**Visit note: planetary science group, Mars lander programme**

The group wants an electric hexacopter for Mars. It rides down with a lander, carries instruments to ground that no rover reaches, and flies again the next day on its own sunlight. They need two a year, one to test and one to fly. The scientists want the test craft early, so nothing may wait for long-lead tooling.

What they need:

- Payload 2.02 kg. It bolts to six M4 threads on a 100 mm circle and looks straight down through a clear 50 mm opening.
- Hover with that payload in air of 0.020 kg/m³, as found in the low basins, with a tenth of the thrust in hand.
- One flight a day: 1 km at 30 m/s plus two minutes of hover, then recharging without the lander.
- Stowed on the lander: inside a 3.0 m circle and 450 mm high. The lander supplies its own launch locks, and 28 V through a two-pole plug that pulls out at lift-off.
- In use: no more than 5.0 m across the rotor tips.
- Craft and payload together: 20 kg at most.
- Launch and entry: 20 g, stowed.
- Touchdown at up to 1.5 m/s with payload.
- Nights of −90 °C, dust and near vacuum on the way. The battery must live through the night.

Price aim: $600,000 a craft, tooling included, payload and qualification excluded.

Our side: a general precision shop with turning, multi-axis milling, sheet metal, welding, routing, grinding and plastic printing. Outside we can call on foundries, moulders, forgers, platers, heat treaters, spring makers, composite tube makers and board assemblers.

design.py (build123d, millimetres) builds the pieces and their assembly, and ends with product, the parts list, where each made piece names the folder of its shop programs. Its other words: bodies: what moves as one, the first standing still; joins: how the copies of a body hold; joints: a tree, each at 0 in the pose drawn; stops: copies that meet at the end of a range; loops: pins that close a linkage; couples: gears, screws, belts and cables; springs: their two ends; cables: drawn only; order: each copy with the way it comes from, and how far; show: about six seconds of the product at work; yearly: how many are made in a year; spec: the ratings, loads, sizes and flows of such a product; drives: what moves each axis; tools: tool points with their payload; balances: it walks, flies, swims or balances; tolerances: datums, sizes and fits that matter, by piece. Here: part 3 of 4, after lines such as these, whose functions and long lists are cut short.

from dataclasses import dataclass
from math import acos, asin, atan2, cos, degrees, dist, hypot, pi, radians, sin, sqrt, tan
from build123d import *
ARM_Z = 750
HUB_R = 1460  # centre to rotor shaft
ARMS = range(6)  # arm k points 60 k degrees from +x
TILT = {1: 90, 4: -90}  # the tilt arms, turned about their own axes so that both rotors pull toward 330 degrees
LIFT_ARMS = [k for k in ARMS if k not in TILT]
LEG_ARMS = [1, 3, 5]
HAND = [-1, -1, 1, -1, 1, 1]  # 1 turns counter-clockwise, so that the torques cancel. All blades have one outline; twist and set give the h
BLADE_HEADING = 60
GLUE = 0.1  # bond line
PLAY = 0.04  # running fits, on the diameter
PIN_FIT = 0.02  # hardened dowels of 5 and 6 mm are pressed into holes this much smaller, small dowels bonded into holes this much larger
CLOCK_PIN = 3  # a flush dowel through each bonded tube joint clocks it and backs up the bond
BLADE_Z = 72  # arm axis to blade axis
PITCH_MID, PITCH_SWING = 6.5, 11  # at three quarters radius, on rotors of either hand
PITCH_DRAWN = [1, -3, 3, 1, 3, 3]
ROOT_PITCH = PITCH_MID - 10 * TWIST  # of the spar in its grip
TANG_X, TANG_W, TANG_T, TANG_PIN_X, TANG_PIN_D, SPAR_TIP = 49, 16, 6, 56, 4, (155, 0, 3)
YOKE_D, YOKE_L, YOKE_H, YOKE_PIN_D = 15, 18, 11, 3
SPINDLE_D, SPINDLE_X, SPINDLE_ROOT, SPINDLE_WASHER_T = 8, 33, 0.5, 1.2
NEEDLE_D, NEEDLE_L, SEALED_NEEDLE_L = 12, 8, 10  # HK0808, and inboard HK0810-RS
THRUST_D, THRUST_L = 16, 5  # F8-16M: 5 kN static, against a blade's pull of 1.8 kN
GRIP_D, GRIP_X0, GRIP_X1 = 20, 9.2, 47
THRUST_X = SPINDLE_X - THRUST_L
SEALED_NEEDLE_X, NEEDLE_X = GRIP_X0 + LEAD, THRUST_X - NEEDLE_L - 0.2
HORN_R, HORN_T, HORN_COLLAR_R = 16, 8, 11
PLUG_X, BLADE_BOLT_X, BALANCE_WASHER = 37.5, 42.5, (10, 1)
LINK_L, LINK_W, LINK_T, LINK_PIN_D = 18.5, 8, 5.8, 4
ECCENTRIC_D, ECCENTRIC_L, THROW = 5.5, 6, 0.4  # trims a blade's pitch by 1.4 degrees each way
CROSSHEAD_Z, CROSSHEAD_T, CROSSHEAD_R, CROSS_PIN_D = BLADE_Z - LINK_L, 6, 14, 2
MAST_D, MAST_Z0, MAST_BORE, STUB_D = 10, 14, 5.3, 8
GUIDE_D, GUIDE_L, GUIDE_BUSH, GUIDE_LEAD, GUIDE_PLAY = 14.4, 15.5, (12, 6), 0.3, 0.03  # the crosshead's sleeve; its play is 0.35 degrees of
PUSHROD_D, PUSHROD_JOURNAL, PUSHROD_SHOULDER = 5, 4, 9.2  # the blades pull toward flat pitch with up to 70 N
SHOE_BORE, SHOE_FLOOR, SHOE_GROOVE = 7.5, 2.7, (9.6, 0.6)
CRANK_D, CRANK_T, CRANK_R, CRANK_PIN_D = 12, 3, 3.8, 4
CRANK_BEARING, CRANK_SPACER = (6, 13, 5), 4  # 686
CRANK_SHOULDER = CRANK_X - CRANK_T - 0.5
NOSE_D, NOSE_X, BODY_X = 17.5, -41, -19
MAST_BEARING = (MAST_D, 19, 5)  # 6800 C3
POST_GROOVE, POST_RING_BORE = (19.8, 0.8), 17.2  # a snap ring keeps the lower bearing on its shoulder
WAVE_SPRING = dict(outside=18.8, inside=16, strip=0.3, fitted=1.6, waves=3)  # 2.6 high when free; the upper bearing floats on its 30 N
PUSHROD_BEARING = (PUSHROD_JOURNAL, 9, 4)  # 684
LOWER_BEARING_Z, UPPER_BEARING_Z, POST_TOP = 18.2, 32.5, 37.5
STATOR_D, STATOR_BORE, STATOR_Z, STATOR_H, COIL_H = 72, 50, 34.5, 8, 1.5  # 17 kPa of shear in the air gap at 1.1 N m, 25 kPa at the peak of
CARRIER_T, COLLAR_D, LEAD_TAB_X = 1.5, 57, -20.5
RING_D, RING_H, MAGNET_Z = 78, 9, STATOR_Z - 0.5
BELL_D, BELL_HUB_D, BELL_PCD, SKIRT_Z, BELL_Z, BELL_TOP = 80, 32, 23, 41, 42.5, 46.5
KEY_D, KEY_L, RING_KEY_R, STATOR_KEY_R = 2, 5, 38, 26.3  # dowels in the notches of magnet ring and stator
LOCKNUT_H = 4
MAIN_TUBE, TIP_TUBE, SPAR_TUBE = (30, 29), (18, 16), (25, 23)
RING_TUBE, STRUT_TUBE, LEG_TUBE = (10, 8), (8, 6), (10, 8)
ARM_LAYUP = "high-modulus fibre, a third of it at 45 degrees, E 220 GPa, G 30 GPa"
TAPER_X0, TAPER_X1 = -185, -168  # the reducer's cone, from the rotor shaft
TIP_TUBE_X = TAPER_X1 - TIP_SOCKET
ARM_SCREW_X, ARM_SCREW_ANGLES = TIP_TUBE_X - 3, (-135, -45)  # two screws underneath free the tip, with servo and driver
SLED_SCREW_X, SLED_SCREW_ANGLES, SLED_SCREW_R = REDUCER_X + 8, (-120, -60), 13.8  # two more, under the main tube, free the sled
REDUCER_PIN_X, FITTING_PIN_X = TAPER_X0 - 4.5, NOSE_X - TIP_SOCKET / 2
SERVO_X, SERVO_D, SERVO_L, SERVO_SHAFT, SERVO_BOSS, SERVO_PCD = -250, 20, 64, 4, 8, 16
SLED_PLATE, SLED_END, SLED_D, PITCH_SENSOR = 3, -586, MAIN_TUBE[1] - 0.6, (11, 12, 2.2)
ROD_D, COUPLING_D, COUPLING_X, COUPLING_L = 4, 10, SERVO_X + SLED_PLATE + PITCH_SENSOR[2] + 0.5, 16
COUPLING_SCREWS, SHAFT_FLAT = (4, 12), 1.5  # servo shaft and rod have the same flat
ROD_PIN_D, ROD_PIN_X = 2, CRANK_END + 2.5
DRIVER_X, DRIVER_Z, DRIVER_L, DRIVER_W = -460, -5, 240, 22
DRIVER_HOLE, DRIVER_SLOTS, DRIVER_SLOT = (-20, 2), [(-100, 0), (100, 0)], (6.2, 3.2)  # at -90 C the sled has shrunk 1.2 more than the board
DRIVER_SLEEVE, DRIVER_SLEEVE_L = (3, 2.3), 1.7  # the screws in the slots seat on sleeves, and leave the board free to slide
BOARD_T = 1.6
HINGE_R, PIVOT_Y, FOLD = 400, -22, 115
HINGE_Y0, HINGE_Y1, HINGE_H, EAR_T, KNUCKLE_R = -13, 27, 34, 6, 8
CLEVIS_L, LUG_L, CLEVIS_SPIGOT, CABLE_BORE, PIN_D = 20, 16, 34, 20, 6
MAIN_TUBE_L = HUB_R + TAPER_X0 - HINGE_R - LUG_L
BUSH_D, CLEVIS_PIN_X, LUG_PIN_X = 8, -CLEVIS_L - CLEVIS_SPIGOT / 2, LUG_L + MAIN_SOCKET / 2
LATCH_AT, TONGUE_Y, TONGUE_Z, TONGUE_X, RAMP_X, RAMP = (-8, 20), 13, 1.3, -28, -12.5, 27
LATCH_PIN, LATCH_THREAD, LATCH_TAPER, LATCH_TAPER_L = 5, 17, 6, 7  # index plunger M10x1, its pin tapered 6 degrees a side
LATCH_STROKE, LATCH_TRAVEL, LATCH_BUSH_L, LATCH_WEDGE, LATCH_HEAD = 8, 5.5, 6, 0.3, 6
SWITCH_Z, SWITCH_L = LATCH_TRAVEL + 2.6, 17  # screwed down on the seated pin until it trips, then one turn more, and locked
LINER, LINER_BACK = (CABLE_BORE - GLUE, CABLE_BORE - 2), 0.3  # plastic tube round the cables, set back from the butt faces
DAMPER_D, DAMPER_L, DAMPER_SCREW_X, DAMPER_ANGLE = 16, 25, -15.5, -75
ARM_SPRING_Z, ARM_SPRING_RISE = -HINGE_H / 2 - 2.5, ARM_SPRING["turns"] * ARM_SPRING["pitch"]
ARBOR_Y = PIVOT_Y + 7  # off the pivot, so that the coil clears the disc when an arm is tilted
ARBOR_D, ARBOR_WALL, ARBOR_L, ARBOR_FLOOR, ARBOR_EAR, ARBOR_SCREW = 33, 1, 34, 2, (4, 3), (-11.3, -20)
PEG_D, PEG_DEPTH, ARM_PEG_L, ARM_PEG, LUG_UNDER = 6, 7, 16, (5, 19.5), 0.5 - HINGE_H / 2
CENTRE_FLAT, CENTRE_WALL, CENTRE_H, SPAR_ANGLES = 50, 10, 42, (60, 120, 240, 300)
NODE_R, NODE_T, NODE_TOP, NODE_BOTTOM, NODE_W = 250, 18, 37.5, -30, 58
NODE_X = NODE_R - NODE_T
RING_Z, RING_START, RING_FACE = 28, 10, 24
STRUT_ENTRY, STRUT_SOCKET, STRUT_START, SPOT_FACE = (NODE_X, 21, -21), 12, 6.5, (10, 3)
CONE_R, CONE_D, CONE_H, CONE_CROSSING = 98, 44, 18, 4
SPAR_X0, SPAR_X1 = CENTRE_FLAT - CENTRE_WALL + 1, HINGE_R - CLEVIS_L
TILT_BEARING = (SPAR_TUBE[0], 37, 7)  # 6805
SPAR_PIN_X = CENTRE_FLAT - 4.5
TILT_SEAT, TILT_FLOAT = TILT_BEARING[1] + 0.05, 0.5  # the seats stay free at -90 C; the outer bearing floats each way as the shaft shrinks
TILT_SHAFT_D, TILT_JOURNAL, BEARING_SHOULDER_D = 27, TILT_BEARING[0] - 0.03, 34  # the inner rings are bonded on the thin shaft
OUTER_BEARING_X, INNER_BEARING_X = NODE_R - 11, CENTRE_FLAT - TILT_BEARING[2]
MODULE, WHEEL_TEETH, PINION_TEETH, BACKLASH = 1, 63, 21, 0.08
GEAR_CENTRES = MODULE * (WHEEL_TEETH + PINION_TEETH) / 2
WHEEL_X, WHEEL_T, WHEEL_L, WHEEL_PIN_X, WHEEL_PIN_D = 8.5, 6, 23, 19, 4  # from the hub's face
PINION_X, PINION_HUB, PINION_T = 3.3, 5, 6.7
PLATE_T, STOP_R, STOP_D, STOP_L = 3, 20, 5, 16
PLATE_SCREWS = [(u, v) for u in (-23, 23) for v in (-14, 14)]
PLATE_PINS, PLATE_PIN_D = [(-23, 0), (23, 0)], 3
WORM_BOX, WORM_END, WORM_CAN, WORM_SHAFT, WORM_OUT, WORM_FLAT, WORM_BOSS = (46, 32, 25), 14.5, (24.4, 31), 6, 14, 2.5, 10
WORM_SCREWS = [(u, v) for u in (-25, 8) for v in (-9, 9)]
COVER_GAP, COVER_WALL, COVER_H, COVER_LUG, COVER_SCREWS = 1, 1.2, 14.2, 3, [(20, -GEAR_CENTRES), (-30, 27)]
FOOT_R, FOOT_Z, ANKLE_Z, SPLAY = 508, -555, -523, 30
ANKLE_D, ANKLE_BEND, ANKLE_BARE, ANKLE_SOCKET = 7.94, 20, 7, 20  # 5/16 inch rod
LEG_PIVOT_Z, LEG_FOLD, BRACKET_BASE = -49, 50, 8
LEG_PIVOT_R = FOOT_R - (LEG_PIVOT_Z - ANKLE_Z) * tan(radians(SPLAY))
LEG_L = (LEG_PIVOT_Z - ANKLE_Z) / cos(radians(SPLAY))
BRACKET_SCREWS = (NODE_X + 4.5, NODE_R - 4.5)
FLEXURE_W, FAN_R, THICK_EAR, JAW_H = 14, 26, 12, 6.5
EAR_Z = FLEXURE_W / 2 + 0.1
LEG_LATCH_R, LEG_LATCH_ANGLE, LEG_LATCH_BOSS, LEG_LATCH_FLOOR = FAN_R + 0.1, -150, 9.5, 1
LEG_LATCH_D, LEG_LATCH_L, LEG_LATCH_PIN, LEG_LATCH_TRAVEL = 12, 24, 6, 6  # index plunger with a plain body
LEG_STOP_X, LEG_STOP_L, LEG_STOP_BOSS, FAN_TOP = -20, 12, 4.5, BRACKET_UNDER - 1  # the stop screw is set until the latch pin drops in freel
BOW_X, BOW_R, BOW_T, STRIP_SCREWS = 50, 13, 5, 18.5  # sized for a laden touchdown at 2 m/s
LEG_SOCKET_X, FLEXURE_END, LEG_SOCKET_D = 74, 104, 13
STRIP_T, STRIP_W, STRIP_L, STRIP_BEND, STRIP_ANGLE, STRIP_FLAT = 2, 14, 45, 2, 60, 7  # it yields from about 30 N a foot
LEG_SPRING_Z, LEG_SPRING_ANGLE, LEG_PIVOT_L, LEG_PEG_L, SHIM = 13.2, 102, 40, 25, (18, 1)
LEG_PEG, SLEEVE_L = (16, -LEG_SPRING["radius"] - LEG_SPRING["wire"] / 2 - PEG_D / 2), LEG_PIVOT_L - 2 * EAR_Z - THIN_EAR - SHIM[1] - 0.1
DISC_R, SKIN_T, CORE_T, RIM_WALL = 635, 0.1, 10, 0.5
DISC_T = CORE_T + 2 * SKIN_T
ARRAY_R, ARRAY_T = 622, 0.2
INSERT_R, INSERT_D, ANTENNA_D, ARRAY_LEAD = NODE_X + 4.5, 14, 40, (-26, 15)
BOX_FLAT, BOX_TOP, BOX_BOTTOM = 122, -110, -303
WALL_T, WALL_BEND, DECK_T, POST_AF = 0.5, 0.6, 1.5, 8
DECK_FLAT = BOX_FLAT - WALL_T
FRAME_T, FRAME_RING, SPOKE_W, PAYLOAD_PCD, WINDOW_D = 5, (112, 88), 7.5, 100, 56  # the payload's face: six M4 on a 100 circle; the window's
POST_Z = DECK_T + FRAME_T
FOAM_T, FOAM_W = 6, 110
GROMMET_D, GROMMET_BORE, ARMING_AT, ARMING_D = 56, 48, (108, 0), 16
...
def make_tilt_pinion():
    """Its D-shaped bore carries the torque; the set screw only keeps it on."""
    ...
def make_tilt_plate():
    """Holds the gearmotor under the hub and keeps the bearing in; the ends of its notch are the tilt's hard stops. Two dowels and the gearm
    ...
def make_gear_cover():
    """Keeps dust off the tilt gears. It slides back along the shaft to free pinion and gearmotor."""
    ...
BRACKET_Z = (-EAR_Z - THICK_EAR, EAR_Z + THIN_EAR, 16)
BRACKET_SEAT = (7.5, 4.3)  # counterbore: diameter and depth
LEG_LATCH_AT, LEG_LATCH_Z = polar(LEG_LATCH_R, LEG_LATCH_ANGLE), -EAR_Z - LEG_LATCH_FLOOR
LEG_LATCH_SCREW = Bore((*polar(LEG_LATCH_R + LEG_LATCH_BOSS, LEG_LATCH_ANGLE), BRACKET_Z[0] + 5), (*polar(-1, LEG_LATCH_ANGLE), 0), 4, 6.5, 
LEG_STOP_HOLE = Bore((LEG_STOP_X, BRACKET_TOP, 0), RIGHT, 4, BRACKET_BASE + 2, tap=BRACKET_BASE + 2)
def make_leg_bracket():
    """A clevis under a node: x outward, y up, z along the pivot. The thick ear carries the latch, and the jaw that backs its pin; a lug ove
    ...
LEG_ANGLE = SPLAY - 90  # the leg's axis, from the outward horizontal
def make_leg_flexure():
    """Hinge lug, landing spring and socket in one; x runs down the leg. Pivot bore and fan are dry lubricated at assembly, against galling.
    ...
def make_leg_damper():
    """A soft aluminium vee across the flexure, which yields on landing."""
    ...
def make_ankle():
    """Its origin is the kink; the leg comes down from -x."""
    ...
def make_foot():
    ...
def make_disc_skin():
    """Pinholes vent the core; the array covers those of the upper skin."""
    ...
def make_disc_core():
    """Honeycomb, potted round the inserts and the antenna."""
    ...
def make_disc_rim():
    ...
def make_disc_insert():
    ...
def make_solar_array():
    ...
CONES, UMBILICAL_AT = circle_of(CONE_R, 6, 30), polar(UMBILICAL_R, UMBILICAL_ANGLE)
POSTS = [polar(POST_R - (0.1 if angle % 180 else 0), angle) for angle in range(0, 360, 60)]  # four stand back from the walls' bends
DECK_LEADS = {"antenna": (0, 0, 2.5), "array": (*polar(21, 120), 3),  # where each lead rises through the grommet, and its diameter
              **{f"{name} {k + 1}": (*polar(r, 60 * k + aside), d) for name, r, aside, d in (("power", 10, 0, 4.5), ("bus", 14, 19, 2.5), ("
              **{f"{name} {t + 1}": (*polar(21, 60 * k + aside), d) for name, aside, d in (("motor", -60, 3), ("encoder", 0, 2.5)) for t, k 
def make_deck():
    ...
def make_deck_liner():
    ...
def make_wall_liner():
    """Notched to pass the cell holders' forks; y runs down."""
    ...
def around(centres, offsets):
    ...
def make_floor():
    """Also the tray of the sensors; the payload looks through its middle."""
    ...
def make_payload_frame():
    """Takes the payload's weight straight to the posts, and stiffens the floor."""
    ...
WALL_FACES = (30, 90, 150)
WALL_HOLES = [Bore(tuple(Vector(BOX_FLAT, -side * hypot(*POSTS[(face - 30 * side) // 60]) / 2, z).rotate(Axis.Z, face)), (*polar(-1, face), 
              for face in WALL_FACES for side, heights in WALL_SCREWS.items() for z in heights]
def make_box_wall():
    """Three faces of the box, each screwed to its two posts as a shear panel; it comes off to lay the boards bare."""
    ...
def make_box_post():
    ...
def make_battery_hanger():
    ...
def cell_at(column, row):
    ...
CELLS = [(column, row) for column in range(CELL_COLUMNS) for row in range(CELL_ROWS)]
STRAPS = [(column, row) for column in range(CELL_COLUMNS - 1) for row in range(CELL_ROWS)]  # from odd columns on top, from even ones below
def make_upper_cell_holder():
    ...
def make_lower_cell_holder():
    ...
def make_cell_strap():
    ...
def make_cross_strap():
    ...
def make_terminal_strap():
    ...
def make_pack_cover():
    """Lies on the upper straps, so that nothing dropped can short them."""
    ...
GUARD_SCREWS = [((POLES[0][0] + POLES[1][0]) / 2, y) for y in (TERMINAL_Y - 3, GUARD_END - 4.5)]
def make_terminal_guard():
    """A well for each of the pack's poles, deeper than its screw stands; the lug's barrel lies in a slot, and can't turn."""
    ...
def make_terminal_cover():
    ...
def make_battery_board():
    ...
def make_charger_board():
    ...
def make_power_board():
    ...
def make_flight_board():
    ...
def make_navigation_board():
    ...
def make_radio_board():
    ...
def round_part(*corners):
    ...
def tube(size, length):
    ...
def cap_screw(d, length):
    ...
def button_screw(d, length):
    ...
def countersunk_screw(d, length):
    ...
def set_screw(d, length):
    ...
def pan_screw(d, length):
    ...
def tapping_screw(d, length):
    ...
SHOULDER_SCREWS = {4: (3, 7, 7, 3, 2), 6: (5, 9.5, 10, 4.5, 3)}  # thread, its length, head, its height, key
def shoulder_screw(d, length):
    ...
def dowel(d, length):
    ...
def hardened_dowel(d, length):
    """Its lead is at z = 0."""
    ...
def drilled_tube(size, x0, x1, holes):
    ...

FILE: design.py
def make_spar():
    return drilled_tube(SPAR_TUBE, SPAR_X0, SPAR_X1, clock_hole(SPAR_PIN_X, SPAR_TUBE[0], 2) + clock_hole(HINGE_R + CLEVIS_PIN_X, SPAR_TUBE[0], 2))


def make_main_tube():
    holes = radial_holes(ARM_SCREW_X, ARM_SCREW_ANGLES, MAIN_TUBE[0], 3.2, 2) + clock_hole(HINGE_R + LUG_PIN_X - HUB_R, MAIN_TUBE[0], 2)
    return drilled_tube(MAIN_TUBE, TAPER_X0 - MAIN_TUBE_L, TAPER_X0, holes)


def make_tip_tube():
    return drilled_tube(TIP_TUBE, TIP_TUBE_X, NOSE_X, clock_hole(REDUCER_PIN_X, TIP_TUBE[0], 2) + clock_hole(FITTING_PIN_X, TIP_TUBE[0], 2, -90))


def nut(d, flats, height):
    with BuildPart() as part:
        with BuildSketch():
            RegularPolygon(flats / 2, 6, major_radius=False)
        extrude(amount=height)
        revolve(half_section((d, 0), (flats, 0), (1.2 * flats, 0.058 * flats), (1.2 * flats, height - 0.058 * flats), (flats, height), (d, height)), Axis.Z, mode=Mode.INTERSECT)
    return part.part


def hexagon_bolt(d, length, flats, height):
    with BuildPart() as part:
        add(nut(d, flats, height))
        revolve(half_section((0, -length), (d, -length, 0.12 * d), (d, height), (0, height)), Axis.Z)
    return part.part


def inner_ring(bore, outside, width):
    return tube((bore + 0.32 * (outside - bore), bore), width)


def outer_ring(bore, outside, width):
    land, shield = outside - 0.32 * (outside - bore), bore + 0.32 * (outside - bore) + 0.1
    return round_part((land, 0), (outside, 0), (outside, width), (land, width), (land, width - 0.3), (shield, width - 0.3), (shield, 0.3), (land, 0.3))


def make_locknut():
    """KM0."""
    with BuildPart() as part:
        revolve(half_section((MAST_D, 0), (18, 0), (18, LOCKNUT_H - 1.3), (13.5, LOCKNUT_H), (MAST_D, LOCKNUT_H)), Axis.Z)
        with PolarLocations(9, 4):
            Box(4, 3, 3 * LOCKNUT_H, mode=Mode.SUBTRACT)
    return part.part


def snap_ring(outside, bore, thickness):
    """Without lugs, which leaves room for a nut inside it."""
    with BuildPart() as part:
        add(tube((outside, bore), thickness))
        Box(outside, 4, 3 * thickness, align=(Align.MIN, Align.CENTER, Align.CENTER), mode=Mode.SUBTRACT)
    return part.part


def wave_spring(outside, inside, strip, fitted, waves):
    """One turn with a gap at a trough. It stands on z = 0, and its crests are drawn 0.2 into what they press."""
    steps, rise = 12 * waves, fitted + 0.2 - strip
    with BuildPart() as part:
        for angle in (min(max(360 * i / steps, 2), 358) for i in range(steps + 1)):
            with BuildSketch(Plane.XZ.rotated((0, 0, angle))):
                with Locations((inside / 2, rise * sin(radians(waves * angle / 2)) ** 2)):
                    Rectangle((outside - inside) / 2, strip, align=Align.MIN)
        loft()
    return part.part


def make_stator():
    """Laminations on 24 teeth, their coils, and underneath the tab of the Hall sensors' board, where the leads end."""
    with BuildPart() as part:
        with BuildSketch():
            Circle(STATOR_D / 2)
            Circle(STATOR_BORE / 2, mode=Mode.SUBTRACT)
            with PolarLocations(STATOR_D / 2, 24):
                Rectangle(STATOR_D - COLLAR_D - 2, 1.5, mode=Mode.SUBTRACT)
        extrude(amount=STATOR_H)
        with BuildSketch(Plane.XY.offset(-COIL_H)):
            with PolarLocations((STATOR_D + COLLAR_D) / 4, 24, 7.5):
                RectangleRounded(5.6, 7, 1)
            with Locations((LEAD_TAB_X + 2.5, 0)):
                Rectangle(10, 14, align=(Align.MAX, Align.CENTER))
        extrude(amount=COIL_H)
        with BuildSketch(Plane.XY.offset(STATOR_H)):
            with PolarLocations((STATOR_D + COLLAR_D) / 4, 24, 7.5):
                RectangleRounded(5.6, 7, 1)
        extrude(amount=COIL_H)
        with Locations((STATOR_KEY_R - 0.5, 0, STATOR_H)):
            Box(KEY_D + 1.2, KEY_D + 0.05, 2 * (KEY_L - 1), mode=Mode.SUBTRACT)
    return part.part


def make_magnet_ring():
    with BuildPart() as part:
        revolve(half_section((STATOR_D + 1, MAGNET_Z), (RING_D, MAGNET_Z), (RING_D, RING_TOP, 0.2), (STATOR_D + 1, RING_TOP)), Axis.Z)
        with Locations(*[(x, y, RING_TOP) for x, y in RING_KEYS]):
            Box(3 * KEY_D, KEY_D + 0.05, KEY_L - 1, mode=Mode.SUBTRACT)
    return part.part


def make_pitch_sensor():
    with BuildPart() as part:
        Box(*PITCH_SENSOR, align=ON_BASE)
        Cylinder(3.05, PITCH_SENSOR[2], align=ON_BASE, mode=Mode.SUBTRACT)
    return part.part


def make_pitch_sensor_rotor():
    with BuildPart() as part:
        Cylinder(3, PITCH_SENSOR[2], align=ON_BASE)
        with BuildSketch():
            Circle(SERVO_SHAFT / 2 + 0.01)
            with Locations((SHAFT_FLAT + 0.01, 0)):
                Rectangle(SERVO_SHAFT, SERVO_SHAFT, align=(Align.MIN, Align.CENTER), mode=Mode.SUBTRACT)
        extrude(amount=PITCH_SENSOR[2], mode=Mode.SUBTRACT)
    return part.part

def make_servo():
    """Its face is z = 0, its shaft points up."""
    with BuildPart() as part:
        revolve(half_section((0, -SERVO_L), (SERVO_D, -SERVO_L, 1), (SERVO_D, 0), (SERVO_BOSS, 0), (SERVO_BOSS, 1), (SERVO_SHAFT + 0.06, 1), (SERVO_SHAFT + 0.06, -6), (0, -6)), Axis.Z)
        drill([Bore((x, y, 0), DOWN, 2, 4, tap=4) for x, y in SERVO_SCREWS])
    return part.part


def d_shaft(d, z0, z1, flat, flat_from):
    with BuildPart() as part:
        revolve(half_section((0, z0), (d, z0), (d, z1, 0.05 * d), (0, z1)), Axis.Z)
        with Locations((flat, 0, flat_from)):
            Box(d, d, z1, align=(Align.MIN, Align.CENTER, Align.MIN), mode=Mode.SUBTRACT)
    return part.part


def make_worm_gearmotor():
    length, width, height = WORM_BOX
    with BuildPart() as part:
        with BuildSketch():
            with Locations((WORM_END - length / 2, 0)):
                RectangleRounded(length, width, 3)
        extrude(amount=-height)
        Cylinder((WORM_BOSS - 0.03) / 2, 0.8, align=ON_BASE)
        with BuildSketch(Plane.YZ.offset(WORM_END - length)):
            with Locations((0, -height / 2)):
                Circle(WORM_CAN[0] / 2)
        extrude(amount=-WORM_CAN[1])
        Cylinder(WORM_SHAFT / 2 + 0.05, 2 * height - 4, mode=Mode.SUBTRACT)
        drill([Bore((x, y, 0), DOWN, 3, 5.6, tap=5.6) for x, y in WORM_SCREWS])
    return part.part


def make_latch_body():
    with BuildPart() as part:
        revolve(half_section((0, -LATCH_THREAD), (10, -LATCH_THREAD, 0.6), (10, 0), (0, 0)), Axis.Z)
        with BuildSketch():
            RegularPolygon(6.5, 6, major_radius=False)
        extrude(amount=LATCH_HEAD)
        Cylinder(LATCH_PIN / 2 + 0.03, 4 * LATCH_THREAD, mode=Mode.SUBTRACT)
    return part.part


def plunger_pin(d, knob, *point):
    """A plunger's pin, from the corners of its point up to the knob."""
    return round_part(*point, (d, knob), (13, knob), (14, knob + 7), (21, knob + 12), (21, knob + 16), (12, knob + 20), (0, knob + 20))


def latch_taper(depth):
    """The latch pin's diameter at that depth below its tip."""
    return LATCH_PIN - 2 * (LATCH_TAPER_L - depth) * tan(radians(LATCH_TAPER))


def make_latch_pin():
    tip = -LATCH_THREAD - LATCH_TRAVEL
    return plunger_pin(LATCH_PIN, LATCH_HEAD + LATCH_STROKE - LATCH_TRAVEL, (0, tip), (latch_taper(0), tip, 0.3), (LATCH_PIN, tip + LATCH_TAPER_L))


def make_latch_bush():
    mouth, top = (latch_taper(LATCH_TRAVEL - TONGUE_Z - z) + 2 * LATCH_WEDGE for z in (0, LATCH_BUSH_L))
    return round_part((mouth, 0, 0.2), (BUSH_D + PIN_FIT, 0), (BUSH_D + PIN_FIT, LATCH_BUSH_L, 0.3), (top, LATCH_BUSH_L))


def make_leg_latch_pin():
    return plunger_pin(LEG_LATCH_PIN, LEG_LATCH_L + 0.2, (0, -LEG_LATCH_TRAVEL), (LEG_LATCH_PIN - 0.8, -LEG_LATCH_TRAVEL), (LEG_LATCH_PIN, 1.2 - LEG_LATCH_TRAVEL))


def make_damper_case():
    """A vane damper, its flange on z = 0 and its barrel above."""
    with BuildPart() as part:
        extrude(wrap((0, 0, DAMPER_D / 2), (DAMPER_SCREW_X, 0, 4)), 2)
        Cylinder(DAMPER_D / 2, DAMPER_L, align=ON_BASE)
        revolve(half_section((0, 0), (9.1, 0), (9.1, 2), (11.1, 2), (11.1, DAMPER_L - 2), (0, DAMPER_L - 2)), Axis.Z, mode=Mode.SUBTRACT)
        drill([Bore((DAMPER_SCREW_X, 0, 0), UP, 3.2, 3)])
    return part.part


def make_damper_rotor():
    socket = -HINGE_TOP - ARBOR_FLOOR - PIN_END + 1
    with BuildPart() as part:
        revolve(half_section((0, 0.3), (9, 0.3), (9, 2.1), (11, 2.1), (11, DAMPER_L - 2.1), (0, DAMPER_L - 2.1)), Axis.Z)
        Cylinder(PIN_D / 2, socket - PIN_FLAT_L + 0.5, align=ON_BASE, mode=Mode.SUBTRACT)
        with BuildSketch():
            Circle(PIN_D / 2)
            with Locations((0, PIN_FLAT + 0.02)):
                Rectangle(PIN_D, PIN_D, align=(Align.CENTER, Align.MIN), mode=Mode.SUBTRACT)
        extrude(amount=socket, mode=Mode.SUBTRACT)
    return part.part


def make_camera():
    """Its face is z = 0, its lens looks down."""
    with BuildPart() as part:
        Box(28, 28, 22, align=ON_BASE)
        revolve(half_section((0, -1), (LENS_D - 3, -1), (LENS_D - 2, -DECK_T), (LENS_D, -DECK_T), (LENS_D, 0), (0, 0)), Axis.Z)
        drill([Bore((x, y, 0), UP, 3, 6, tap=6) for x, y in CAMERA_SCREWS])
    return part.part


def make_altimeter():
    with BuildPart() as part:
        Box(56, 20, 40, align=ON_BASE)
        with BuildSketch():
            with Locations(*ALTIMETER_LENSES):
                Circle(LENS_D / 2)
        extrude(amount=-DECK_T)
        drill([Bore((x, y, 0), UP, 3, 6, tap=6) for x, y in ALTIMETER_SCREWS])
    return part.part


def make_heater():
    with BuildPart() as part:
        Box(*PACK_SIZE, 0.3, align=(Align.CENTER, Align.CENTER, Align.MAX))
    return part.part


def make_vision_computer():
    """A carrier board, and the processor module under its heat spreader."""
    with BuildPart() as part:
        Box(BOARD_W, COMPUTER_H, BOARD_T, align=ON_BASE)
        with Locations((0, 0, BOARD_T)):
            Box(62, COMPUTER_H, 6, align=ON_BASE)
        drill([Bore((x, y, BOARD_T), DOWN, 3.2, BOARD_T + 1) for x, y in BOARD_HOLES])
    return part.part


def make_harness_seal():
    low, top = -2, DECK_T + 2
    with BuildPart() as part:
        revolve(half_section((0, low), (GROMMET_BORE + 3, low), (GROMMET_BORE, low + 1.5), (GROMMET_BORE, top - 1.5), (GROMMET_BORE + 3, top), (0, top)), Axis.Z)
        for x, y, d in DECK_LEADS.values():
            with Locations((x, y)):
                Cylinder(d / 2 + 0.1, 3 * top, mode=Mode.SUBTRACT)
    return part.part


def make_panel_socket():
    return round_part((0, -12), (ARMING_D, -12), (ARMING_D, 0), (19, 0), (19, 2), (ARMING_D, 2), (ARMING_D, 8), (12, 8), (12, 0), (0, 0))


# ================================================================ where everything stands
def aim(at, z, x=None):
    return Plane(origin=at, x_dir=x, z_dir=z).location


def spot(frame, at=(0, 0, 0)):
    return list((frame * Pos(at)).position)


def heading(frame, way):
    return [round(v, 12) for v in (frame * Pos(way)).position - frame.position]


def each(frames, *places):
    return [frame * place for frame in frames for place in places]


def copies(piece, frames, *places):
    return [place * piece for place in (each(frames, *places) if places else frames)]


def lift(turn):
    """How far the crosshead stands over its middle when the grips are turned so many degrees."""
    y, z = polar(HORN_R, turn)
    return LINK_L - z - sqrt(LINK_L ** 2 - (HORN_R - y) ** 2)


def crank_angle(turn):
    return degrees(asin(lift(turn) / CRANK_R))


def link_place(turn):
    y, z = polar(HORN_R, turn)
    return aim((GRIP_X1 + 0.1, -HORN_R, CROSSHEAD_Z + lift(turn)), OUT, (0, HORN_R - y, LINK_L - z - lift(turn)))


def strut_place(side):
    start, way, _ = strut_line(side)
    return aim(start + way * STRUT_START, way)


craft = Pos(0, 0, ARM_Z)
stations = [craft * Rot(0, 0, 60 * k) for k in ARMS]
arms = [stations[k] * Rot(TILT.get(k, 0), 0, 0) for k in ARMS]
hinges, heads = each(arms, Pos(HINGE_R, 0, 0)), each(arms, Pos(HUB_R, 0, 0))
pivots, latches = each(hinges, Pos(0, PIVOT_Y, 0)), each(hinges, aim((*LATCH_AT, -HINGE_TOP), DOWN, OUT))
arbors = each(hinges, Pos(0, ARBOR_Y, -HINGE_TOP))
arm_springs = each(hinges, Pos(0, ARBOR_Y, ARM_SPRING_Z - ARM_SPRING_RISE) * Rot(0, 0, SPRING_STARTS))
dampers = each(pivots, aim((0, 0, -HINGE_TOP - ARBOR_FLOOR), DOWN, (*polar(1, DAMPER_ANGLE), 0)))
AZIMUTH = [90 if k in TILT else BLADE_HEADING - 60 * k for k in ARMS]
GRIP_TURN = [hand * (pitch - PITCH_MID) for hand, pitch in zip(HAND, PITCH_DRAWN)]
rotors = [heads[k] * Rot(0, 0, AZIMUTH[k]) for k in ARMS]
shoes = [heads[k] * Pos(0, 0, lift(GRIP_TURN[k])) for k in ARMS]
sliders = [rotors[k] * Pos(0, 0, lift(GRIP_TURN[k])) for k in ARMS]
cranks = [heads[k] * Rot(crank_angle(GRIP_TURN[k]), 0, 0) for k in ARMS]
servos, drivers = each(heads, aim((SERVO_X, 0, 0), OUT, LEFT)), each(heads, Pos(DRIVER_X, 0, DRIVER_Z))
arm_screws = each(heads, *[aim(hole.at, -Vector(hole.along)) for hole in radial_holes(ARM_SCREW_X, ARM_SCREW_ANGLES, MAIN_TUBE[0], 3, 6)])
sled_screws = each(heads, *[aim(hole.at, -Vector(hole.along)) for hole in radial_holes(SLED_SCREW_X, SLED_SCREW_ANGLES, 2 * SLED_SCREW_R, 3, 4)])
crank_bearings = each(heads, *[aim((x, 0, 0), IN) for x in (CRANK_SHOULDER, CRANK_SHOULDER - CRANK_BEARING[2] - CRANK_SPACER)])
clock_pins = each(arms, *[aim((x, 0, z), (0, 0, -z)) for x, z in ((HINGE_R + CLEVIS_PIN_X, SPAR_TUBE[0] / 2), (HINGE_R + LUG_PIN_X, MAIN_TUBE[0] / 2), (HUB_R + FITTING_PIN_X, -TIP_TUBE[0] / 2))])
BLADES = range(2 * len(ARMS))  # blades 2 k and 2 k + 1 are on arm k
spindles = each(rotors, Location(), Rot(0, 0, 180))
grips = [spindles[b] * Pos(0, 0, BLADE_Z) * Rot(GRIP_TURN[b // 2], 0, 0) for b in BLADES]
links = [spindles[b] * link_place(GRIP_TURN[b // 2]) for b in BLADES]
eccentrics = [spindles[b] * aim((GRIP_X1, -HORN_R, CROSSHEAD_Z + lift(GRIP_TURN[b // 2])), OUT, LEFT) for b in BLADES]
roots = [grips[b] * Rot(HAND[b // 2] * ROOT_PITCH, 0, 0) for b in BLADES]
BLADE_PIECES = [(f"{size} blade {hand}", f"{size} core {hand}", f"Root insert {hand}")
                for b in BLADES for size, hand in [("Tilt" if b // 2 in TILT else "Lift", "CCW" if HAND[b // 2] > 0 else "CW")]]

lift_stations, tilt_stations, leg_stations = ([stations[k] for k in some] for some in (LIFT_ARMS, TILT, LEG_ARMS))
rings = each(stations, Pos(NODE_R, 0, RING_Z) * aim((*polar(RING_START, 120), 0), (*polar(1, 120), 0)))
struts = each(stations, strut_place(1), strut_place(-1))
cones = each(stations, Rot(0, 0, 30) * Pos(CONE_R, 0, BOX_TOP))
WHEEL_TURN = {k: 90 + tilt / 2 for k, tilt in TILT.items()}  # the stop pin's place in its notch
tilt_shafts = [stations[k] * Rot(WHEEL_TURN[k], 0, 0) for k in TILT]
plates = each(tilt_stations, aim((CENTRE_FLAT, 0, 0), OUT, LEFT))
wheels = [plate * Rot(0, 0, WHEEL_TURN[k]) for k, plate in zip(TILT, plates)]
gearmotors = each(plates, Pos(0, -GEAR_CENTRES, 0))
pinions = [motor * Rot(0, 0, 90 + 180 / PINION_TEETH - WHEEL_TEETH / PINION_TEETH * (WHEEL_TURN[k] - 270)) for k, motor in zip(TILT, gearmotors)]

brackets = each(leg_stations, aim((LEG_PIVOT_R, 0, LEG_PIVOT_Z), RIGHT, OUT))
legs = each(brackets, Rot(0, 0, LEG_ANGLE))
strips = each(legs, aim((BOW_X, FLEXURE_W / 2, 0), LEFT, OUT))
leg_springs = each(brackets, Pos(0, 0, LEG_SPRING_Z) * Rot(0, 0, LEG_SPRING_ANGLE))
leg_latches = each(brackets, aim((*LEG_LATCH_AT, LEG_LATCH_Z), DOWN, OUT))
leg_latch_screws = each(brackets, aim(Vector(LEG_LATCH_SCREW.at) + Vector(LEG_LATCH_SCREW.along) * (LEG_LATCH_BOSS - (LEG_LATCH_D - PLAY) / 2 - 4), -Vector(LEG_LATCH_SCREW.along)))

disc, deck, floor, battery = (craft * Pos(0, 0, z) for z in (NODE_TOP, BOX_TOP - DECK_T, BOX_BOTTOM, CELL_Z))
plus_up = lambda column, row: (column % 2 == 0) == (row >= CELL_ROWS / 2)  # in series, out along one row and back along the other
cells = [battery * (aim((*cell_at(*cell), 0), UP) if plus_up(*cell) else aim((*cell_at(*cell), CELL_L), DOWN)) for cell in CELLS]
straps = [battery * Pos(*cell_at(column + 0.5, row), CELL_L if column % 2 else -STRAP_T) for column, row in STRAPS]
boards = {name: battery * Rot(0, 0, angle) * aim((BOARD_FLAT, 0, CELL_L / 2), OUT, LEFT) for name, angle in FACES.items()}
charger = floor * Rot(0, 0, CHARGER_ANGLE - 90) * Pos(0, CHARGER_R, DECK_T + STANDOFF[1])
walls = each([floor], Location(), Rot(0, 0, 180))
wall_liners = each(walls, *[Rot(0, 0, angle) * aim((DECK_FLAT, 0, (BOX_TOP - BOX_BOTTOM) / 2), IN, LEFT) for angle in WALL_FACES])
wall_screws = each(walls, *[aim(hole.at, -Vector(hole.along)) for hole in WALL_HOLES])


def at_height(places, z, way=UP):
    return [aim((x, y, z), way) for x, y in places]


def blade_places(kind):
    return [root for root, its in zip(roots, BLADE_PIECES) if kind in its]


if __name__ == "__main__":
    mast_bearings = each(heads, Pos(0, 0, LOWER_BEARING_Z), Pos(0, 0, UPPER_BEARING_Z))
    tilt_bearings = each(tilt_stations, aim((INNER_BEARING_X, 0, 0), OUT), aim((OUTER_BEARING_X, 0, 0), OUT))
    m3_set_screw, m3_button, key, panel_socket = set_screw(3, 4), button_screw(3, 8), dowel(KEY_D, KEY_L), make_panel_socket()
    assembly = Compound(children=[
        stations[1] * make_centre_hub(),  # Centre hub-1
        *copies(make_spar(), lift_stations),  # Spar
        *copies(dowel(CLOCK_PIN, 10), lift_stations, aim((SPAR_PIN_X, 0, CENTRE_H / 2), DOWN)),  # Spar pin
        *copies(dowel(CLOCK_PIN, 3), clock_pins),  # Clocking pin
        *copies(make_node(), lift_stations),  # Node
        *copies(make_tilt_node(), tilt_stations),  # Tilt node
        *copies(tube(RING_TUBE, NODE_R - 2 * RING_START), rings),  # Ring tube
        *copies(tube(STRUT_TUBE, round(strut_line(1)[2] + STRUT_SOCKET - STRUT_START - 1)), struts),  # Strut
        *copies(make_keel_cone(), cones),  # Keel cone
        *copies(make_tilt_shaft(), tilt_shafts),  # Tilt shaft
        *copies(inner_ring(*TILT_BEARING), tilt_bearings),  # Tilt bearing inner ring
        *copies(outer_ring(*TILT_BEARING), tilt_bearings),  # Tilt bearing outer ring
        *copies(make_tilt_wheel(), wheels),  # Tilt wheel
        *copies(dowel(WHEEL_PIN_D, 6), wheels, *[aim(hole.at, hole.along) for hole in WHEEL_HOLES[-2:]]),  # Wheel pin
        *copies(hardened_dowel(STOP_D, STOP_L), wheels, aim((STOP_R, 0, STOP_L + 0.5), DOWN)),  # Stop pin
        *copies(make_tilt_plate(), plates),  # Tilt plate
        *copies(dowel(PLATE_PIN_D, 8), plates, *at_height(PLATE_PINS, PLATE_T, DOWN)),  # Plate pin
        *copies(make_gear_cover(), plates, Pos(0, 0, PLATE_T)),  # Gear cover
        *copies(button_screw(3, 6), plates, *at_height(COVER_SCREWS, PLATE_T + COVER_LUG)),  # Cover screw
        *copies(m3_button, plates, *at_height(PLATE_SCREWS, PLATE_T)),  # Plate screw
        *copies(make_worm_gearmotor(), gearmotors),  # Tilt gearmotor
        *copies(d_shaft(WORM_SHAFT, 2.5 - WORM_BOX[2], WORM_OUT, WORM_FLAT, 3), pinions),  # Tilt gearmotor shaft
        *copies(countersunk_screw(3, 8), gearmotors, *at_height(WORM_SCREWS, PLATE_T - 0.04)),  # Gearmotor screw
        *copies(make_tilt_pinion(), pinions, Pos(0, 0, PINION_X)),  # Tilt pinion
        *copies(set_screw(3, 5), pinions, aim((WORM_FLAT + 5, 0, PINION_X + PINION_HUB / 2), OUT)),  # Pinion set screw
        *copies(round_part((33, -5), (43, -5), (43, 0), (TILT_SEAT - GLUE, 0), (TILT_SEAT - GLUE, OUTER_BEARING_X - TILT_FLOAT - NODE_X), (34, OUTER_BEARING_X - TILT_FLOAT - NODE_X), (33, 4)), tilt_stations, aim((NODE_X, 0, 0), OUT)),  # Tilt encoder reader
        *copies(tube((32.5, TILT_SHAFT_D + 0.05), 9), tilt_shafts, aim((NODE_X - 5, 0, 0), OUT)),  # Tilt encoder ring
        *copies(make_hinge_clevis(), hinges),  # Hinge clevis
        *copies(make_hinge_lug(), hinges),  # Hinge lug
        *copies(tube((BUSH_D + PIN_FIT, PIN_D), EAR_T), pivots, Pos(0, 0, HINGE_TOP - EAR_T)),  # Hinge bush
        *copies(tube((BUSH_D + PIN_FIT, PIN_D), EAR_T + ARBOR_FLOOR), pivots, Pos(0, 0, -HINGE_TOP - ARBOR_FLOOR)),  # Pilot bush
        *copies(tube(LINER, CLEVIS_L), hinges, aim((-LINER_BACK, 0, 0), IN)),  # Clevis liner
        *copies(tube(LINER, LUG_BORE[1]), hinges, aim((LINER_BACK, 0, 0), OUT)),  # Lug liner
        *copies(make_hinge_pin(), pivots),  # Hinge pin
        *copies(set_screw(4, 5), pivots, aim((0, -PIN_FLAT - 5.5, 0), RIGHT)),  # Hinge set screw
        *copies(make_spring_arbor(), arbors),  # Spring arbor
        *copies(m3_button, hinges, aim((*ARBOR_SCREW, -HINGE_TOP - ARBOR_FLOOR), DOWN)),  # Arbor screw
        *copies(make_damper_case(), dampers),  # Damper case
        *copies(make_damper_rotor(), dampers, Rot(0, 0, DAMPER_ANGLE)),  # Damper rotor
        *copies(button_screw(3, 10), dampers, Pos(DAMPER_SCREW_X, 0, 2)),  # Damper screw
        *copies(make_arm_spring(), arm_springs),  # Arm spring
        *copies(hardened_dowel(PEG_D, ARM_PEG_L), hinges, aim((*ARM_PEG, LUG_UNDER + PEG_DEPTH), DOWN)),  # Short spring peg
        *copies(make_latch_body(), latches),  # Latch body
        *copies(make_latch_pin(), latches),  # Latch pin
        *copies(make_latch_bush(), hinges, Pos(*LATCH_SEAT, TONGUE_Z)),  # Latch bush
        *copies(round_part((0, 6), (2.5, 6), (2.5, 0), (5, 0, 0.3), (5, SWITCH_L, 0.3), (0, SWITCH_L)), hinges, Pos(*LATCH_SEAT, SWITCH_Z)),  # Hinge switch
        *copies(dowel(2.45, 6), hinges, Pos(*LATCH_SEAT, LATCH_TRAVEL)),  # Hinge switch plunger
        *copies(nut(5, 8, 2.5), hinges, Pos(*LATCH_SEAT, HINGE_TOP)),  # Switch nut
        *copies(make_main_tube(), heads),  # Main tube
        *copies(button_screw(3, 6), arm_screws),  # Arm screw
        *copies(make_reducer(), heads),  # Reducer
        *copies(dowel(CLOCK_PIN, 6), heads, aim((REDUCER_PIN_X, 0, REDUCER_SPIGOT / 2 - 0.1), DOWN)),  # Reducer pin
        *copies(make_tip_tube(), heads),  # Tip tube
        *copies(make_tip_fitting(), heads),  # Tip fitting
        *copies(make_servo_sled(), heads),  # Servo sled
        *copies(m3_set_screw, sled_screws),  # Sled screw
        *copies(make_driver_board(), drivers),  # Driver board
        *copies(tube(DRIVER_SLEEVE, DRIVER_SLEEVE_L), drivers, *at_height(DRIVER_SLOTS, 0)),  # Driver sleeve
        *copies(tapping_screw(2.2, 6.5), drivers, Pos(*DRIVER_HOLE, BOARD_T), *at_height(DRIVER_SLOTS, DRIVER_SLEEVE_L)),  # Driver screw
        *copies(make_servo(), servos),  # Pitch servo
        *copies(d_shaft(SERVO_SHAFT, -5.9, 13, SHAFT_FLAT, 2), cranks, aim((SERVO_X, 0, 0), OUT, UP)),  # Pitch servo shaft
        *copies(cap_screw(2, 6), servos, *at_height(SERVO_SCREWS, SLED_PLATE)),  # Servo screw
        *copies(make_pitch_sensor(), servos, Pos(0, 0, SLED_PLATE)),  # Pitch sensor
        *copies(make_pitch_sensor_rotor(), cranks, aim((SERVO_X + SLED_PLATE, 0, 0), OUT, UP)),  # Pitch sensor rotor
        *copies(make_coupling(), cranks),  # Coupling
        *copies(m3_set_screw, cranks, *[Pos(COUPLING_X + x, 0, SHAFT_FLAT + 4) for x in COUPLING_SCREWS]),  # Coupling set screw
        *copies(make_torque_rod(), cranks),  # Torque rod
        *copies(make_crank(), cranks),  # Crank
        *copies(inner_ring(*CRANK_BEARING), crank_bearings),  # Crank bearing inner ring
        *copies(outer_ring(*CRANK_BEARING), crank_bearings),  # Crank bearing outer ring
        *copies(tube((8, CRANK_BEARING[0]), CRANK_SPACER), cranks, aim((CRANK_SHOULDER - CRANK_BEARING[2], 0, 0), IN)),  # Crank spacer
        *copies(dowel(ROD_PIN_D, 8), cranks, Pos(ROD_PIN_X, 0, -4)),  # Rod pin
        *copies(make_motor_post(), heads),  # Motor post
        *copies(cap_screw(3, 6), heads, *at_height(MOTOR_SCREWS, MOTOR_SCREW_Z, DOWN)),  # Motor screw
        *copies(make_stator(), heads, Pos(0, 0, STATOR_Z)),  # Stator
        *copies(key, heads, Pos(STATOR_KEY_R, 0, STATOR_TOP + CARRIER_T - KEY_L)),  # Stator key
        *copies(inner_ring(*MAST_BEARING), mast_bearings),  # Mast bearing inner ring
        *copies(outer_ring(*MAST_BEARING), mast_bearings),  # Mast bearing outer ring
        *copies(wave_spring(**WAVE_SPRING), heads, Pos(0, 0, WAVE_SPRING_Z)),  # Wave spring
        *copies(snap_ring(POST_GROOVE[0], POST_RING_BORE, POST_GROOVE[1]), heads, Pos(0, 0, LOWER_BEARING_Z - POST_GROOVE[1])),  # Post ring
        *copies(make_bearing_spacer(), rotors),  # Bearing spacer
        *copies(make_mast(), rotors),  # Mast
        *copies(make_locknut(), rotors, Pos(0, 0, LOWER_BEARING_Z - LOCKNUT_H)),  # Locknut
        *copies(make_bell(), rotors),  # Bell
        *copies(make_magnet_ring(), rotors),  # Magnet ring
        *copies(key, rotors, *at_height(RING_KEYS, BELL_TOP, DOWN)),  # Ring key
        *copies(countersunk_screw(3, 8), rotors, *at_height(circle_of(BELL_PCD / 2, 3), BELL_TOP - 0.04)),  # Bell screw
        *copies(make_shoe(), shoes),  # Shoe
        *copies(snap_ring(SHOE_GROOVE[0], 7.8, 0.55), shoes, Pos(0, 0, PUSHROD_SHOULDER)),  # Shoe ring
        *copies(inner_ring(*PUSHROD_BEARING), shoes, Pos(0, 0, PUSHROD_SEAT)),  # Pushrod bearing inner ring
        *copies(outer_ring(*PUSHROD_BEARING), shoes, Pos(0, 0, PUSHROD_SEAT)),  # Pushrod bearing outer ring
        *copies(make_pushrod(), sliders),  # Pushrod
        *copies(nut(3, 5.5, 1.5), sliders, Pos(0, 0, PUSHROD_SEAT - 1.5)),  # Pushrod nut
        *copies(make_crosshead(), sliders, Pos(0, 0, CROSSHEAD_Z)),  # Crosshead
        *copies(tube((GUIDE_BUSH[0] + PIN_FIT, MAST_D), GUIDE_BUSH[1]), sliders, *[aim((0, 0, CROSSHEAD_Z + end * GUIDE_L / 2), (0, 0, -end)) for end in (1, -1)]),  # Crosshead bush
        *copies(hardened_dowel(CROSS_PIN_D, 20), sliders, aim((0, -10, CROSSHEAD_Z), LEFT)),  # Cross pin
        *copies(make_yoke(), rotors, Pos(0, 0, BLADE_Z)),  # Yoke

        *copies(dowel(YOKE_PIN_D, 14), rotors, aim((0, -7, BLADE_Z), LEFT)),  # Yoke pin
        *copies(nut(6, 10, 5.2), rotors, Pos(0, 0, YOKE_TOP)),  # Yoke nut
        *copies(make_grip(), grips),  # Grip
        *copies(tube((NEEDLE_D, SPINDLE_D + 0.02), NEEDLE_L), grips, aim((NEEDLE_X, 0, 0), OUT)),  # Needle bearing
        *copies(tube((NEEDLE_D, SPINDLE_D + 0.02), SEALED_NEEDLE_L), grips, aim((SEALED_NEEDLE_X, 0, 0), OUT)),  # Sealed needle bearing
        *copies(tube((THRUST_D - PLAY, SPINDLE_D + 0.2), 1.5), grips, aim((THRUST_X, 0, 0), OUT)),  # Thrust bearing housing washer
        *copies(tube((THRUST_D - 0.2, SPINDLE_D), THRUST_L - 1.5), grips, aim((THRUST_X + 1.5, 0, 0), OUT)),  # Thrust bearing balls and shaft washer
        *copies(tube((15, 5.3), SPINDLE_WASHER_T), spindles, aim((SPINDLE_X, 0, BLADE_Z), OUT)),  # Spindle washer
        *copies(button_screw(5, 10), spindles, aim((SPINDLE_X + SPINDLE_WASHER_T, 0, BLADE_Z), OUT)),  # Spindle screw
        *copies(make_pitch_link(), links),  # Pitch link
        *copies(shoulder_screw(LINK_PIN_D, 6), links, Pos(LINK_L, 0, -0.1)),  # Link screw
        *copies(make_tracking_eccentric(), eccentrics),  # Tracking eccentric
        *copies(button_screw(3, 14), eccentrics, Pos(THROW, 0, ECCENTRIC_TOP)),  # Eccentric screw
        *copies(make_root_insert_ccw(), blade_places("Root insert CCW")),  # Root insert CCW
        *copies(make_root_insert_cw(), blade_places("Root insert CW")),  # Root insert CW
        *copies(dowel(TANG_PIN_D, 16), roots, Pos(TANG_PIN_X, 0, -8)),  # Tang pin
        *copies(tube((BALANCE_WASHER[0], 3.2), BALANCE_WASHER[1]), grips, aim((BLADE_BOLT_X, GRIP_D / 2, 0), LEFT)),  # Balance washer
        *copies(button_screw(3, 22), grips, aim((BLADE_BOLT_X, GRIP_D / 2 + BALANCE_WASHER[1], 0), LEFT)),  # Blade bolt
        *copies(make_blade_spar(), roots, Pos(0, 0, -TANG_T / 2)),  # Blade spar
        *copies(make_lift_core_ccw(), blade_places("Lift core CCW")),  # Lift core CCW
        *copies(make_lift_core_cw(), blade_places("Lift core CW")),  # Lift core CW
        *copies(make_tilt_core_ccw(), blade_places("Tilt core CCW")),  # Tilt core CCW
        *copies(make_tilt_core_cw(), blade_places("Tilt core CW")),  # Tilt core CW
        *copies(make_lift_blade_ccw(), blade_places("Lift blade CCW")),  # Lift blade CCW
        *copies(make_lift_blade_cw(), blade_places("Lift blade CW")),  # Lift blade CW
        *copies(make_tilt_blade_ccw(), blade_places("Tilt blade CCW")),  # Tilt blade CCW
        *copies(make_tilt_blade_cw(), blade_places("Tilt blade CW")),  # Tilt blade CW
        *copies(make_leg_bracket(), brackets),  # Leg bracket
        *copies(cap_screw(4, 10), leg_stations, *at_height([(x, 0) for x in BRACKET_SCREWS], NODE_BOTTOM - BRACKET_BASE + BRACKET_SEAT[1], DOWN)),  # Bracket screw
        *copies(hexagon_bolt(4, LEG_STOP_L, 7, 2.8), brackets, aim((LEG_STOP_X, FAN_TOP + LEG_STOP_L, 0), LEFT)),  # Leg stop screw
        *copies(nut(4, 7, 2), brackets, aim(LEG_STOP_HOLE.at, LEFT)),  # Leg stop nut
        *copies(make_leg_flexure(), legs),  # Leg flexure
        *copies(tube((LEG_LATCH_D - PLAY, LEG_LATCH_PIN + 0.06), LEG_LATCH_L), leg_latches),  # Leg latch body
        *copies(make_leg_latch_pin(), leg_latches),  # Leg latch pin
        *copies(set_screw(4, 4), leg_latch_screws),  # Leg latch screw
        *copies(shoulder_screw(PIN_D, LEG_PIVOT_L), brackets, Pos(0, 0, -EAR_Z)),  # Leg pivot
        *copies(tube((10, PIN_D + 0.1), SLEEVE_L), brackets, Pos(0, 0, BRACKET_Z[1])),  # Spring sleeve
        *copies(tube((SHIM[0], PIN_D + 0.06), SHIM[1]), brackets, Pos(0, 0, LEG_PIVOT_L - EAR_Z - SHIM[1])),  # Pivot shim
        *copies(make_leg_spring(), leg_springs),  # Leg spring
        *copies(shoulder_screw(PEG_D, LEG_PEG_L), legs, Pos(*LEG_PEG, FLEXURE_W / 2)),  # Leg spring peg
        *copies(make_leg_damper(), strips),  # Leg damper
        *copies(m3_button, strips, *at_height([(-STRIP_SCREWS, 0), (STRIP_SCREWS, 0)], STRIP_T)),  # Leg damper screw
        *copies(tube(LEG_TUBE, LEG_L - ANKLE_BARE - LEG_SOCKET_X - 1), legs, aim((LEG_SOCKET_X + 1, 0, 0), OUT)),  # Leg tube
        *copies(make_ankle(), leg_stations, Pos(FOOT_R, 0, ANKLE_Z)),  # Ankle
        *copies(make_foot(), leg_stations, Pos(FOOT_R, 0, FOOT_Z)),  # Foot
        *copies(make_disc_skin(), [disc], Location(), Pos(0, 0, SKIN_T + CORE_T)),  # Disc skin
        disc * Pos(0, 0, SKIN_T) * make_disc_core(),  # Disc core-1
        disc * Pos(0, 0, DISC_T / 2) * make_disc_rim(),  # Disc rim-1
        *copies(make_disc_insert(), [disc], *at_height(circle_of(INSERT_R, 6), 0)),  # Disc insert
        *copies(countersunk_screw(4, 20), [disc], *at_height(circle_of(INSERT_R, 6), DISC_T - 0.07)),  # Disc screw
        disc * Pos(0, 0, DISC_T) * make_solar_array(),  # Solar array-1
        disc * round_part((0, -6), (8, -6), (8, 0), (ANTENNA_D, 0), (ANTENNA_D, DISC_T + ARRAY_T), (0, DISC_T + ARRAY_T)),  # Antenna-1
        deck * make_deck(),  # Deck-1
        deck * Pos(0, 0, -FOAM_T) * make_deck_liner(),  # Deck liner-1
        *copies(cap_screw(4, 20), [deck], *at_height(CONES, 0, DOWN)),  # Keel screw
        *copies(make_box_post(), [floor], *[Pos(x, y, POST_Z) * Rot(0, 0, 60 * i) for i, (x, y) in enumerate(POSTS)]),  # Box post
        *copies(make_battery_hanger(), [battery], *[Pos(x, y, HOLDER_Z + HOLDER_T) for x, y in HANGERS]),  # Battery hanger
        *copies(m3_button, [deck], *at_height(POSTS + HANGERS, DECK_T)),  # Deck screw
        *copies(make_box_wall(), walls),  # Box wall
        *copies(make_wall_liner(), wall_liners),  # Wall liner
        *copies(pan_screw(2, 5), wall_screws),  # Wall screw
        deck * round_part((GROMMET_BORE, -2, 1.5), (62, -2, 1), (62, 0), (GROMMET_D, 0), (GROMMET_D, DECK_T), (62, DECK_T), (62, DECK_T + 2, 1), (GROMMET_BORE, DECK_T + 2, 1.5)),  # Grommet-1
        deck * make_harness_seal(),  # Harness seal-1
        floor * aim((*UMBILICAL_AT, 0), DOWN) * panel_socket,  # Umbilical socket-1
        floor * Pos(*UMBILICAL_AT, POST_Z) * nut(ARMING_D, 19, 3),  # Umbilical socket nut-1
        deck * Pos(*ARMING_AT, DECK_T) * panel_socket,  # Arming socket-1
        deck * Pos(*ARMING_AT, -3) * nut(ARMING_D, 19, 3),  # Arming socket nut-1
        deck * Pos(*ARMING_AT, DECK_T) * round_part((0, 0), (11.9, 0), (11.9, 8), (ARMING_D, 8), (ARMING_D, 2.5), (18.5, 2.5), (18.5, 12), (14, 13), (14, 26, 2), (0, 26)),  # Arming plug-1
        floor * make_floor(),  # Floor-1
        floor * Pos(0, 0, DECK_T) * make_payload_frame(),  # Payload frame-1
        floor * round_part((0, DECK_T), (WINDOW_D, DECK_T), (WINDOW_D, DECK_T + 1), (0, DECK_T + 1)),  # Payload window-1
        *copies(button_screw(3, 12), [floor], *at_height(POSTS, 0, DOWN)),  # Floor screw
        *copies(make_camera(), [floor], *[Pos(x, y, DECK_T) for x, y in CAMERAS]),  # Camera
        floor * Pos(*ALTIMETER_AT, DECK_T) * make_altimeter(),  # Altimeter-1
        *copies(button_screw(3, 6), [floor], *at_height(around(CAMERAS, CAMERA_SCREWS) + around([ALTIMETER_AT], ALTIMETER_SCREWS), 0, DOWN)),  # Sensor screw
        battery * Pos(0, 0, HOLDER_Z) * make_lower_cell_holder(),  # Lower cell holder-1
        battery * Pos(0, 0, HOLDER_LEVELS[1]) * make_upper_cell_holder(),  # Upper cell holder-1
        *copies(cap_screw(3, 12), [battery], *at_height(HANGERS, HOLDER_Z, DOWN)),  # Battery screw
        *copies(round_part((0, 0), (CELL_D, 0, 0.4), (CELL_D, CELL_L - 1.2, 0.4), (9, CELL_L - 1.2), (9, CELL_L), (0, CELL_L)), cells),  # Cell
        *copies(make_cell_strap(), straps),  # Cell strap
        battery * Pos(*cell_at(CELL_COLUMNS - 1, 0.5), -STRAP_T) * make_cross_strap(),  # Cross strap-1
        *copies(make_terminal_strap(), [battery], *[Pos(*cell_at(0, row), CELL_L) for row in range(CELL_ROWS)]),  # Terminal strap
        battery * Pos(0, 0, -STRAP_T) * make_heater(),  # Battery heater-1
        battery * Pos(0, 0, CELL_L + STRAP_T) * make_pack_cover(),  # Pack cover-1
        boards["Battery board"] * make_battery_board(),  # Battery board-1
        boards["Battery board"] * Pos(0, 0, BOARD_T) * make_terminal_guard(),  # Terminal guard-1
        boards["Battery board"] * Pos(0, 0, BOARD_T + GUARD_H) * make_terminal_cover(),  # Terminal cover-1
        *copies(tapping_screw(2.2, 6.5), [boards["Battery board"]], *at_height(GUARD_SCREWS, BOARD_T + GUARD_H + GUARD_COVER_T)),  # Guard screw
        charger * make_charger_board(),  # Charger board-1
        *copies(nut(3, *STANDOFF), [charger], *at_height(CHARGER_HOLES, -STANDOFF[1])),  # Charger standoff
        *copies(button_screw(3, 6), [charger], *at_height(CHARGER_HOLES, -STANDOFF[1] - DECK_T, DOWN), *at_height(CHARGER_HOLES, BOARD_T)),  # Charger screw
        boards["Power board"] * make_power_board(),  # Power board-1
        boards["Flight board"] * make_flight_board(),  # Flight board-1
        boards["Navigation board"] * make_navigation_board(),  # Navigation board-1
        boards["Radio board"] * make_radio_board(),  # Radio board-1
        boards["Vision computer"] * make_vision_computer(),  # Vision computer-1
        *copies(tapping_screw(2.9, 9.5), boards.values(), *at_height(BOARD_HOLES, BOARD_T)),  # Board screw
    ])


# ================================================================ pieces
ALLOY, CARBON, TITANIUM, STAINLESS = "aluminium 7075-T6", "phenolic laminate", "titanium grade 2", "stainless steel 303"
TITANIUM_ALLOY = "titanium grade 5"
DARK, BROWN = "#3a3a38 paint", "#3a200c paint"


def made(material, finish, *names, **more):
    return {name: {"folder": name.lower().replace(" ", "_"), "material": material, "finish": finish, **more} for name in names}


def bought(what, *names, **more):
    return {name: {"bought": what, **more} for name in names}


def unit(what, material, finish, grams, name, threads=()):
    return bought(what, name, material=material, finish=finish, grams=grams, **({"threads": list(threads)} if threads else {}))


def thread(d, start, end, male=False, pitch=None):
    return {"male": male, "d": d, "pitch": pitch or COARSE[d], "from": list(start), "to": list(end)}


def carbon_tube(name, size, length, finish="#3c3d40 plastic", more=""):
    grams = round(pi / 4 * (size[0] ** 2 - size[1] ** 2) * length * 1.55e-3, 1)
    return unit(f"roll-wrapped carbon fibre tube {size[0]} x {size[1]}, cut to {length:.0f}{more}", "carbon fibre", finish, grams, name)


def shoulder(name, d, length, grams):
    size, reach = SHOULDER_SCREWS[d][:2]
    return unit(f"shoulder screw {d} x {length}, M{size}, 12.9", "alloy steel 12.9", "steel", grams, name, [thread(size, (0, 0, 0), (0, 0, -reach), True)])


def hardened(name, d, length):
    return unit(f"hardened dowel pin {d} m6 x {length}, steel, ISO 8734", "hardened steel, 60 HRC", "ground steel", round(pi / 4 * d * d * length * 7.85e-3, 1), name)


MOTOR = "frameless brushless outrunner motor 78 x 11, stator 72 x 8, with drive notches, Hall sensors, index and winding thermistor, class H, 48 V, 90 rpm/V, 10.5 A, 1.1 N m, peak 15 A"
SERVO = "planetary gear motor 20 mm, four stages, with encoder and vacuum grease, 12 V, 0.6 A, 30 rpm, 0.8 N m, peak 1.1"
PITCH_POT = "hollow-shaft position sensor 11 x 12 x 2.2, 10k potentiometer, 4 mm D bore"
WORM = "self-locking worm gear motor 24 V 10 rpm, 1 N m, 46 x 32, shaft 6 mm, with vacuum grease"
ENCODER = "absolute ring encoder 43 x 27 x 12, 17 bit, 5 V"
DAMPER = "viscous rotary damper 16 x 25, 1.5 N m s/rad, for spring torques to 2 N m"
LATCH = "index plunger M10x1, tapered pin 5, travel 8, 5 to 14 N, no rest position"
LEG_LATCH = "index plunger with a plain body 12, pin 6, travel 6, 6 to 16 N, no rest position"
SWITCH = "sealed plunger limit switch M5x0.5 x 17, 1 N, overtravel 1.5, 24 V 20 mA"
THRUST = "thrust ball bearing F8-16M, 8 x 16 x 5"
ROTOR_BEARING = "sealed ball bearing 6800 C3, 10 x 19 x 5, with low-temperature vacuum grease"
PANEL_THREADS = [thread(ARMING_D, (0, 0, 0), (0, 0, -12), True, 1), thread(ARMING_D, (0, 0, 2), (0, 0, 8), True, 1)]

pieces = {
    **made("fabric", "#49494b paint", "Lift blade CCW", "Lift blade CW"),
    **made("fabric", "#8490a3 paint", "Tilt blade CCW", "Tilt blade CW"),
    **made("foam", "#3a3a38 plastic", "Lift core CCW", "Lift core CW", "Tilt core CCW", "Tilt core CW"),
    **made(CARBON, "#3a3a38 plastic", "Blade spar"),
    **made(ALLOY, "#656c78 anodised aluminium", "Root insert CCW", "Root insert CW", "Grip", "Pitch link", "Crosshead", "Bell"),
    **made(ALLOY, "#4a4c4e anodised aluminium", "Motor post", "Tip fitting", "Reducer"),
    **made(TITANIUM_ALLOY, "titanium", "Leg flexure"),
    **made(ALLOY, "#4a4c4e anodised aluminium", "Foot", "Disc insert", "Hinge clevis", "Hinge lug", "Leg bracket", "Tilt wheel"),
    **made(ALLOY, "#b4b7ba anodised aluminium", "Centre hub", "Node", "Tilt node", "Keel cone", "Tilt shaft"),
    **made(ALLOY, "#4a4c4e anodised aluminium", "Spring arbor"),
    **made("aluminium 6061-T6", "aluminium", "Tilt plate", "Box post", "Battery hanger", "Payload frame"),
    **made(ALLOY, "aluminium", "Deck"),
    **made("case-hardening steel 16MnCr5", "blackened steel", "Yoke", "Crank"),
    **made(TITANIUM_ALLOY, "titanium", "Mast"),
    **made(TITANIUM, "titanium", "Ankle", "Bearing spacer", "Torque rod", "Coupling"),
    **made(STAINLESS, "stainless steel", "Pushrod", "Tracking eccentric"),
    **made("alloy steel 42CrMo4", "blackened steel", "Hinge pin", "Tilt pinion"),
    **made("phosphor bronze", "bronze", "Shoe"),
    **made("stainless spring steel 301", "stainless steel", "Arm spring", "Leg spring"),
    **made("aluminium 1050-H14", "aluminium", "Leg damper"),
    **made(CARBON, DARK, "Disc skin"),
    **made("foam", "#c9b27a plastic", "Wall liner", "Deck liner"),
    **made("aluminium 6061-T4", "#45474a paint", "Disc rim"),
    **made("aluminium 5052-H32", BROWN, "Box wall"),
    **made(CARBON, BROWN, "Floor"),
    **made(CARBON, "#8a5a2b plastic", "Pack cover", "Terminal cover"),
    **made("PA12", "light grey plastic", "Servo sled", "Upper cell holder", "Lower cell holder", "Gear cover", "Terminal guard"),
    **made("steel DC01", "nickel", "Cell strap", "Cross strap", "Terminal strap"),
    **made("FR4", "green", "Driver board", "Charger board", *BOARD_ANGLES),
    **carbon_tube("Spar", SPAR_TUBE, SPAR_X1 - SPAR_X0, more=f", of {ARM_LAYUP}, with two 3 mm holes"),
    **carbon_tube("Ring tube", RING_TUBE, NODE_R - 2 * RING_START),
